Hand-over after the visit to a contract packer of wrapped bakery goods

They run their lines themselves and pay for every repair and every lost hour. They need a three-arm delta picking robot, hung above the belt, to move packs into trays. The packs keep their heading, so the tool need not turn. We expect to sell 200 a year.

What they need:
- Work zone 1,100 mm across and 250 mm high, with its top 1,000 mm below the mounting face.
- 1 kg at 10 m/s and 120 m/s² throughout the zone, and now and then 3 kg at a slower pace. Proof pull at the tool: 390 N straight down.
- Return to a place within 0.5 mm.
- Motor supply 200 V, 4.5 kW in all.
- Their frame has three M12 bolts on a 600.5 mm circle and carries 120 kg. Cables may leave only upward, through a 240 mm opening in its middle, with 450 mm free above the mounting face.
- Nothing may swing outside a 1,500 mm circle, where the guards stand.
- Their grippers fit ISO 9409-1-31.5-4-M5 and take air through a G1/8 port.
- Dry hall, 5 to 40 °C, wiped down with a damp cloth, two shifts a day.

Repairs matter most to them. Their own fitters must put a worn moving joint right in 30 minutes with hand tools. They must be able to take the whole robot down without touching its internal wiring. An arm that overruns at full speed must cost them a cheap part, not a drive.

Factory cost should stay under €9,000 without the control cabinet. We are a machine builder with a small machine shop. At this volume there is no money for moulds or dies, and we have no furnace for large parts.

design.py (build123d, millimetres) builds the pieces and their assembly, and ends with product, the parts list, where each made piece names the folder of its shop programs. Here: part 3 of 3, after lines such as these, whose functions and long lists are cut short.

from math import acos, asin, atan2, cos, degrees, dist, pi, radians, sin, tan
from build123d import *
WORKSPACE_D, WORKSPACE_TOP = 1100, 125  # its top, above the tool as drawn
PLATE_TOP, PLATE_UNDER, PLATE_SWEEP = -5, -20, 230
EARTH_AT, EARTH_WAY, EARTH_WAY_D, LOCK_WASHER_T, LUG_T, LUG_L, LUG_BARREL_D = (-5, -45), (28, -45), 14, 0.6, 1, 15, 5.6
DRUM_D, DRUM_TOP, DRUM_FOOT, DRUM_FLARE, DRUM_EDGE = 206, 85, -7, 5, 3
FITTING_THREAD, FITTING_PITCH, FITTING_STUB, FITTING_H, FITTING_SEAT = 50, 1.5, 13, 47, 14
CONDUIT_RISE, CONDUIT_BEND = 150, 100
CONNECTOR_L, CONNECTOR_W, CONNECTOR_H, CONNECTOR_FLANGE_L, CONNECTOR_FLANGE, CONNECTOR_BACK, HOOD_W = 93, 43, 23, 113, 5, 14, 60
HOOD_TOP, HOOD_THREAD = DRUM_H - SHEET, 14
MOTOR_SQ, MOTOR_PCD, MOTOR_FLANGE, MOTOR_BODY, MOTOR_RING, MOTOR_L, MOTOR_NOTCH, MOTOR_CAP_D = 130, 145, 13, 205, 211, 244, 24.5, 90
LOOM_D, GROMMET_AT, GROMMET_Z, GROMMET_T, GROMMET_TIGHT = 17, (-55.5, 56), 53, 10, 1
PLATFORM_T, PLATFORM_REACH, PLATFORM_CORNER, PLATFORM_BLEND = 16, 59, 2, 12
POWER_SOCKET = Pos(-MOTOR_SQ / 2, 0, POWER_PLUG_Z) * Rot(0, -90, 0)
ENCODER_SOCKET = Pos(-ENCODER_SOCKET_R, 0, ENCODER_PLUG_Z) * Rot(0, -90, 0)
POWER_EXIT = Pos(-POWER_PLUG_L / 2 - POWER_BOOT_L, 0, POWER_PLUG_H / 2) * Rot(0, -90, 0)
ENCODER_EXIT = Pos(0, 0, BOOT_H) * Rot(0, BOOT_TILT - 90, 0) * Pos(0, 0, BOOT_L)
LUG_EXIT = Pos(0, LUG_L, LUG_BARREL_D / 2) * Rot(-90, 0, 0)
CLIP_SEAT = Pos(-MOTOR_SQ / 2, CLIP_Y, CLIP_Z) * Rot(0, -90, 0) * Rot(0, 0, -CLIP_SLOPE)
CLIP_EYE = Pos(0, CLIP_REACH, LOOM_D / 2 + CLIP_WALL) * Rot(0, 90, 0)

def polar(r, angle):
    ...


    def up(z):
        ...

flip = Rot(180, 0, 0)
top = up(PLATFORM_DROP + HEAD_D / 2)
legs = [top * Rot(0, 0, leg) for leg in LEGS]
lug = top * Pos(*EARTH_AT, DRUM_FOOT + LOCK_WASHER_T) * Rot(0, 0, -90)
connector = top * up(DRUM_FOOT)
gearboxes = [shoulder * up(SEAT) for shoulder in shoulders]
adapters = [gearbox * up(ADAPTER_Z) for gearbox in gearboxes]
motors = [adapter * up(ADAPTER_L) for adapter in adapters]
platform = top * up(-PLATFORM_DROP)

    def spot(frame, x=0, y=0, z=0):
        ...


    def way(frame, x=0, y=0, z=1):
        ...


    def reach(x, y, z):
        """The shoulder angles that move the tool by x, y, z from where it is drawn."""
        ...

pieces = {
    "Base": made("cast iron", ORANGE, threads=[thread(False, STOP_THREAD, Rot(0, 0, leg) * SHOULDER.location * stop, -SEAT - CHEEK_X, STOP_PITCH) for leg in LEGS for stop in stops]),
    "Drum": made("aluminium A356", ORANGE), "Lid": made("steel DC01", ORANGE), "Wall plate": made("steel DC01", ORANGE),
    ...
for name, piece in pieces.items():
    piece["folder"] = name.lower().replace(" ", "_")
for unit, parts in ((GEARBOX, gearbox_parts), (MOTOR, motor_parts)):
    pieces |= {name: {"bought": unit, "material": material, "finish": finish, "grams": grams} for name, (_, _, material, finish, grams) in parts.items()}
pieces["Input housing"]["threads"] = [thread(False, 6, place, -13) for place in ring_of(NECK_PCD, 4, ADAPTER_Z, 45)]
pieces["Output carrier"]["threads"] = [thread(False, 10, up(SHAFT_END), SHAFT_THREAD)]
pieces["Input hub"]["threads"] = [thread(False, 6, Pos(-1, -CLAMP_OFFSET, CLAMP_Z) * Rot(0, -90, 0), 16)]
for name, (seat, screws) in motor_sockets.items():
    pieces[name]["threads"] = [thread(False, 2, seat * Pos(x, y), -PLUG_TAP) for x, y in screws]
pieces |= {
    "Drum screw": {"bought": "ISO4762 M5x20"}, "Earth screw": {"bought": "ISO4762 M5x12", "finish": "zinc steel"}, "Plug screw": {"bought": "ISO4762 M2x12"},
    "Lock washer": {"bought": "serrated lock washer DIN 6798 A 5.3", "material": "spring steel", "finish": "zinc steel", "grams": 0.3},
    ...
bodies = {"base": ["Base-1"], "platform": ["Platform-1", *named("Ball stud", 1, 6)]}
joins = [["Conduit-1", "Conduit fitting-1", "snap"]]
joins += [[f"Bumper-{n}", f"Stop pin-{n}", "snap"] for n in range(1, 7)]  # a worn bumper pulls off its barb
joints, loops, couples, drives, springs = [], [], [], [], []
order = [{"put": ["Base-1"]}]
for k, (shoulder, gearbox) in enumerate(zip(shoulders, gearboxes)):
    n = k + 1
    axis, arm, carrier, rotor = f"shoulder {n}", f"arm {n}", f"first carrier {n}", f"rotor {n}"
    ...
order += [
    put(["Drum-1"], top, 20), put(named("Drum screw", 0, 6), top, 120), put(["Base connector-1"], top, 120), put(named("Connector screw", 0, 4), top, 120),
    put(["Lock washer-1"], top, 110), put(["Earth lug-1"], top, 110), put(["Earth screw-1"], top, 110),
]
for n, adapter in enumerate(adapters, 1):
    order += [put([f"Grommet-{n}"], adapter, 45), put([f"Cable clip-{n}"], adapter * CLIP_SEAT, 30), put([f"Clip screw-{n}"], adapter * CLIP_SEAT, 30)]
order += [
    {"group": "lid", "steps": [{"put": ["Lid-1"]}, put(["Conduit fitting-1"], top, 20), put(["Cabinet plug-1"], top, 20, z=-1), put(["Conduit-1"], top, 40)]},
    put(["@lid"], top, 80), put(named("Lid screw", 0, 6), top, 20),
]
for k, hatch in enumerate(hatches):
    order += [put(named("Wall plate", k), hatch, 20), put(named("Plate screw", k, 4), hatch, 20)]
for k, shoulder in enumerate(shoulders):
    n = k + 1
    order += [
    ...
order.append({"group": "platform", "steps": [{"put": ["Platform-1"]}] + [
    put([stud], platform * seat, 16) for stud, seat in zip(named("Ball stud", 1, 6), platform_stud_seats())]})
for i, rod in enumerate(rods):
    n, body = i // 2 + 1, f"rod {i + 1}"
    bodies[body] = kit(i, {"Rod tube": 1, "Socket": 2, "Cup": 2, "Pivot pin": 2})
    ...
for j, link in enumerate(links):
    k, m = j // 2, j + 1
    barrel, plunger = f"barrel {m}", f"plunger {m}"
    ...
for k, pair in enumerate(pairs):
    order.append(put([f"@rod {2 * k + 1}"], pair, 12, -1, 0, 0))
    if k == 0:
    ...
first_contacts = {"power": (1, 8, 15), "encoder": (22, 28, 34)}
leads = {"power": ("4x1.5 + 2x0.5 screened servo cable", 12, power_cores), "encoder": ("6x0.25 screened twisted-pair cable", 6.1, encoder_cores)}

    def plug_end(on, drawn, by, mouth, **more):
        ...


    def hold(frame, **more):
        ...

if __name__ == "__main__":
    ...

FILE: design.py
    wire_ends = {"base": plug_end("Base-1", "Base connector-1", "heavy-duty 42", connector * flip * up(CONNECTOR_BACK), amps=40),
                 "earth": plug_end("Earth screw-1", "Earth lug-1", "ring M5", lug * LUG_EXIT, row=way(lug))}
    holds = {}
    runs = [["base", 145, spot(top, 14, -24, -62), spot(top, *EARTH_WAY, PLATE_UNDER), "earth"]]
    motor_cables, cabinet_cables = [], []
    for n, (leg, gearbox, adapter, motor) in enumerate(zip(legs, gearboxes, adapters, motors), 1):
        wire_ends |= {f"power{n}": plug_end(f"Motor housing-{n}", f"Power plug-{n}", "mould", motor * POWER_SOCKET * POWER_EXIT, amps=25, pitch=0),
                      f"encoder{n}": plug_end(f"Encoder cap-{n}", f"Encoder plug-{n}", "mould", motor * ENCODER_SOCKET * ENCODER_EXIT, pitch=0)}
        holds |= {f"grommet{n}": hold(gearbox * Pos(*GROMMET_AT, GROMMET_Z + GROMMET_T / 2), by=f"Grommet-{n}"),
                  f"clip{n}": hold(adapter * CLIP_SEAT * CLIP_EYE, by=f"Cable clip-{n}"),
                  f"breakout{n}": hold(motor * Pos(-MOTOR_SQ / 2 - 11, 9, 65) * Rot(17, 0, 0))}
        runs += [{"via": ["base", 260, spot(leg, -5, -25, -85), spot(leg, -22, -80, -120), spot(leg, -52, -128, -127), f"grommet{n}"], "cover": "ties"},
                 {"via": [f"grommet{n}", 107, f"clip{n}", 75, f"breakout{n}"], "cover": "ties"},
                 [f"breakout{n}", 53, f"power{n}"], [f"breakout{n}", 165, spot(leg, -335, -118, -166), f"encoder{n}"]]
        for name, (kind, d, cores) in leads.items():
            pins = [(net if net == "PE" else f"M{n}_{net}", str(first_contacts[name][n - 1] + pin - 1), str(pin), rest) for pin, (net, *rest) in enumerate(cores, 1)]
            motor_cables.append({"kind": kind, "d": d, "from": "base", "to": f"{name}{n}", "cores": [[net, pin, own, *rest] for net, pin, own, rest in pins]})
            cabinet_cables.append({"kind": kind, "d": d, "from": "cabinet", "to": "plug", "cores": [[net, pin, pin, *rest] for net, pin, _, rest in pins]})
    # The cables are drawn through conduit and lid on the bench, and then get their plug. They run on to the cabinet; here they end behind the conduit's bend
    cabinet_ends = {
        "cabinet": {"by": "open", "at": spot(top, 0, 8 - CONDUIT_BEND, DRUM_TOP + FITTING_SEAT + CONDUIT_RISE + CONDUIT_BEND), "out": [0, 1, 0], "pitch": 0},
        "plug": plug_end("Base connector-1", "Cabinet plug-1", "heavy-duty 42", connector * up(HOOD_TOP - HOOD_THREAD), amps=40, fitted_in_place=True),
    }

    harnesses = [{"name": "Motors", "after": "Earth screw-1", "ends": wire_ends, "holds": holds, "runs": runs, "cables": motor_cables,
                  "wires": [["PE", "base.42", "earth.1", "4 mm2 green-yellow"]]},
                 {"name": "Cabinet", "after": "@lid", "ends": cabinet_ends, "runs": [["cabinet", 340, spot(top, 0, -29, 320), spot(top, z=250), "plug"]],
                  "cables": cabinet_cables, "wires": [["PE", "cabinet.42", "plug.42", "4 mm2 green-yellow"]]}]

    left, right, back, front = ([(*polar(WORKSPACE_D / 2, angle), z) for z in (WORKSPACE_TOP, 2, WORKSPACE_TOP)] for angle in (180, 0, 90, 270))
    cycle = [*left, (0, 0, WORKSPACE_TOP), *right, *back, (0, 0, WORKSPACE_TOP), *front, (0, 0, 0)]

    product = {
        "name": "Three-axis delta picking robot",
        "yearly": 200,
        "pieces": pieces, "bodies": bodies, "joins": joins, "joints": joints, "loops": loops, "couples": couples,
        "springs": springs, "drives": drives, "order": order, "harnesses": harnesses,
        "tools": [{"on": "Platform-1", "at": spot(platform, z=-PLATFORM_T / 2), "payload_kg": 3}],
        "carries": [{"on": ["Platform-1"], "newtons": 30}],
        "show": [{"move": reach(*target), "seconds": 0.4} for target in cycle],
        "stands": False, "mounted": ["Base-1"],  # on three M12 bolts, inside an interlocked guard
        "spec": {"grams": 95000, "volts": 200, "watts": 4500, "mates": [["Base-1", "PCD 600.5"], ["Platform-1", "PCD 31.5"], ["Platform-1", "G1/8"]],
                 "loads": [{"on": "Platform-1", "newtons": 390, "way": [0, 0, -1], "at": spot(platform, z=-PLATFORM_T / 2)}]},  # proof load of the linkage: 3 kg at 120 m/s2
    }
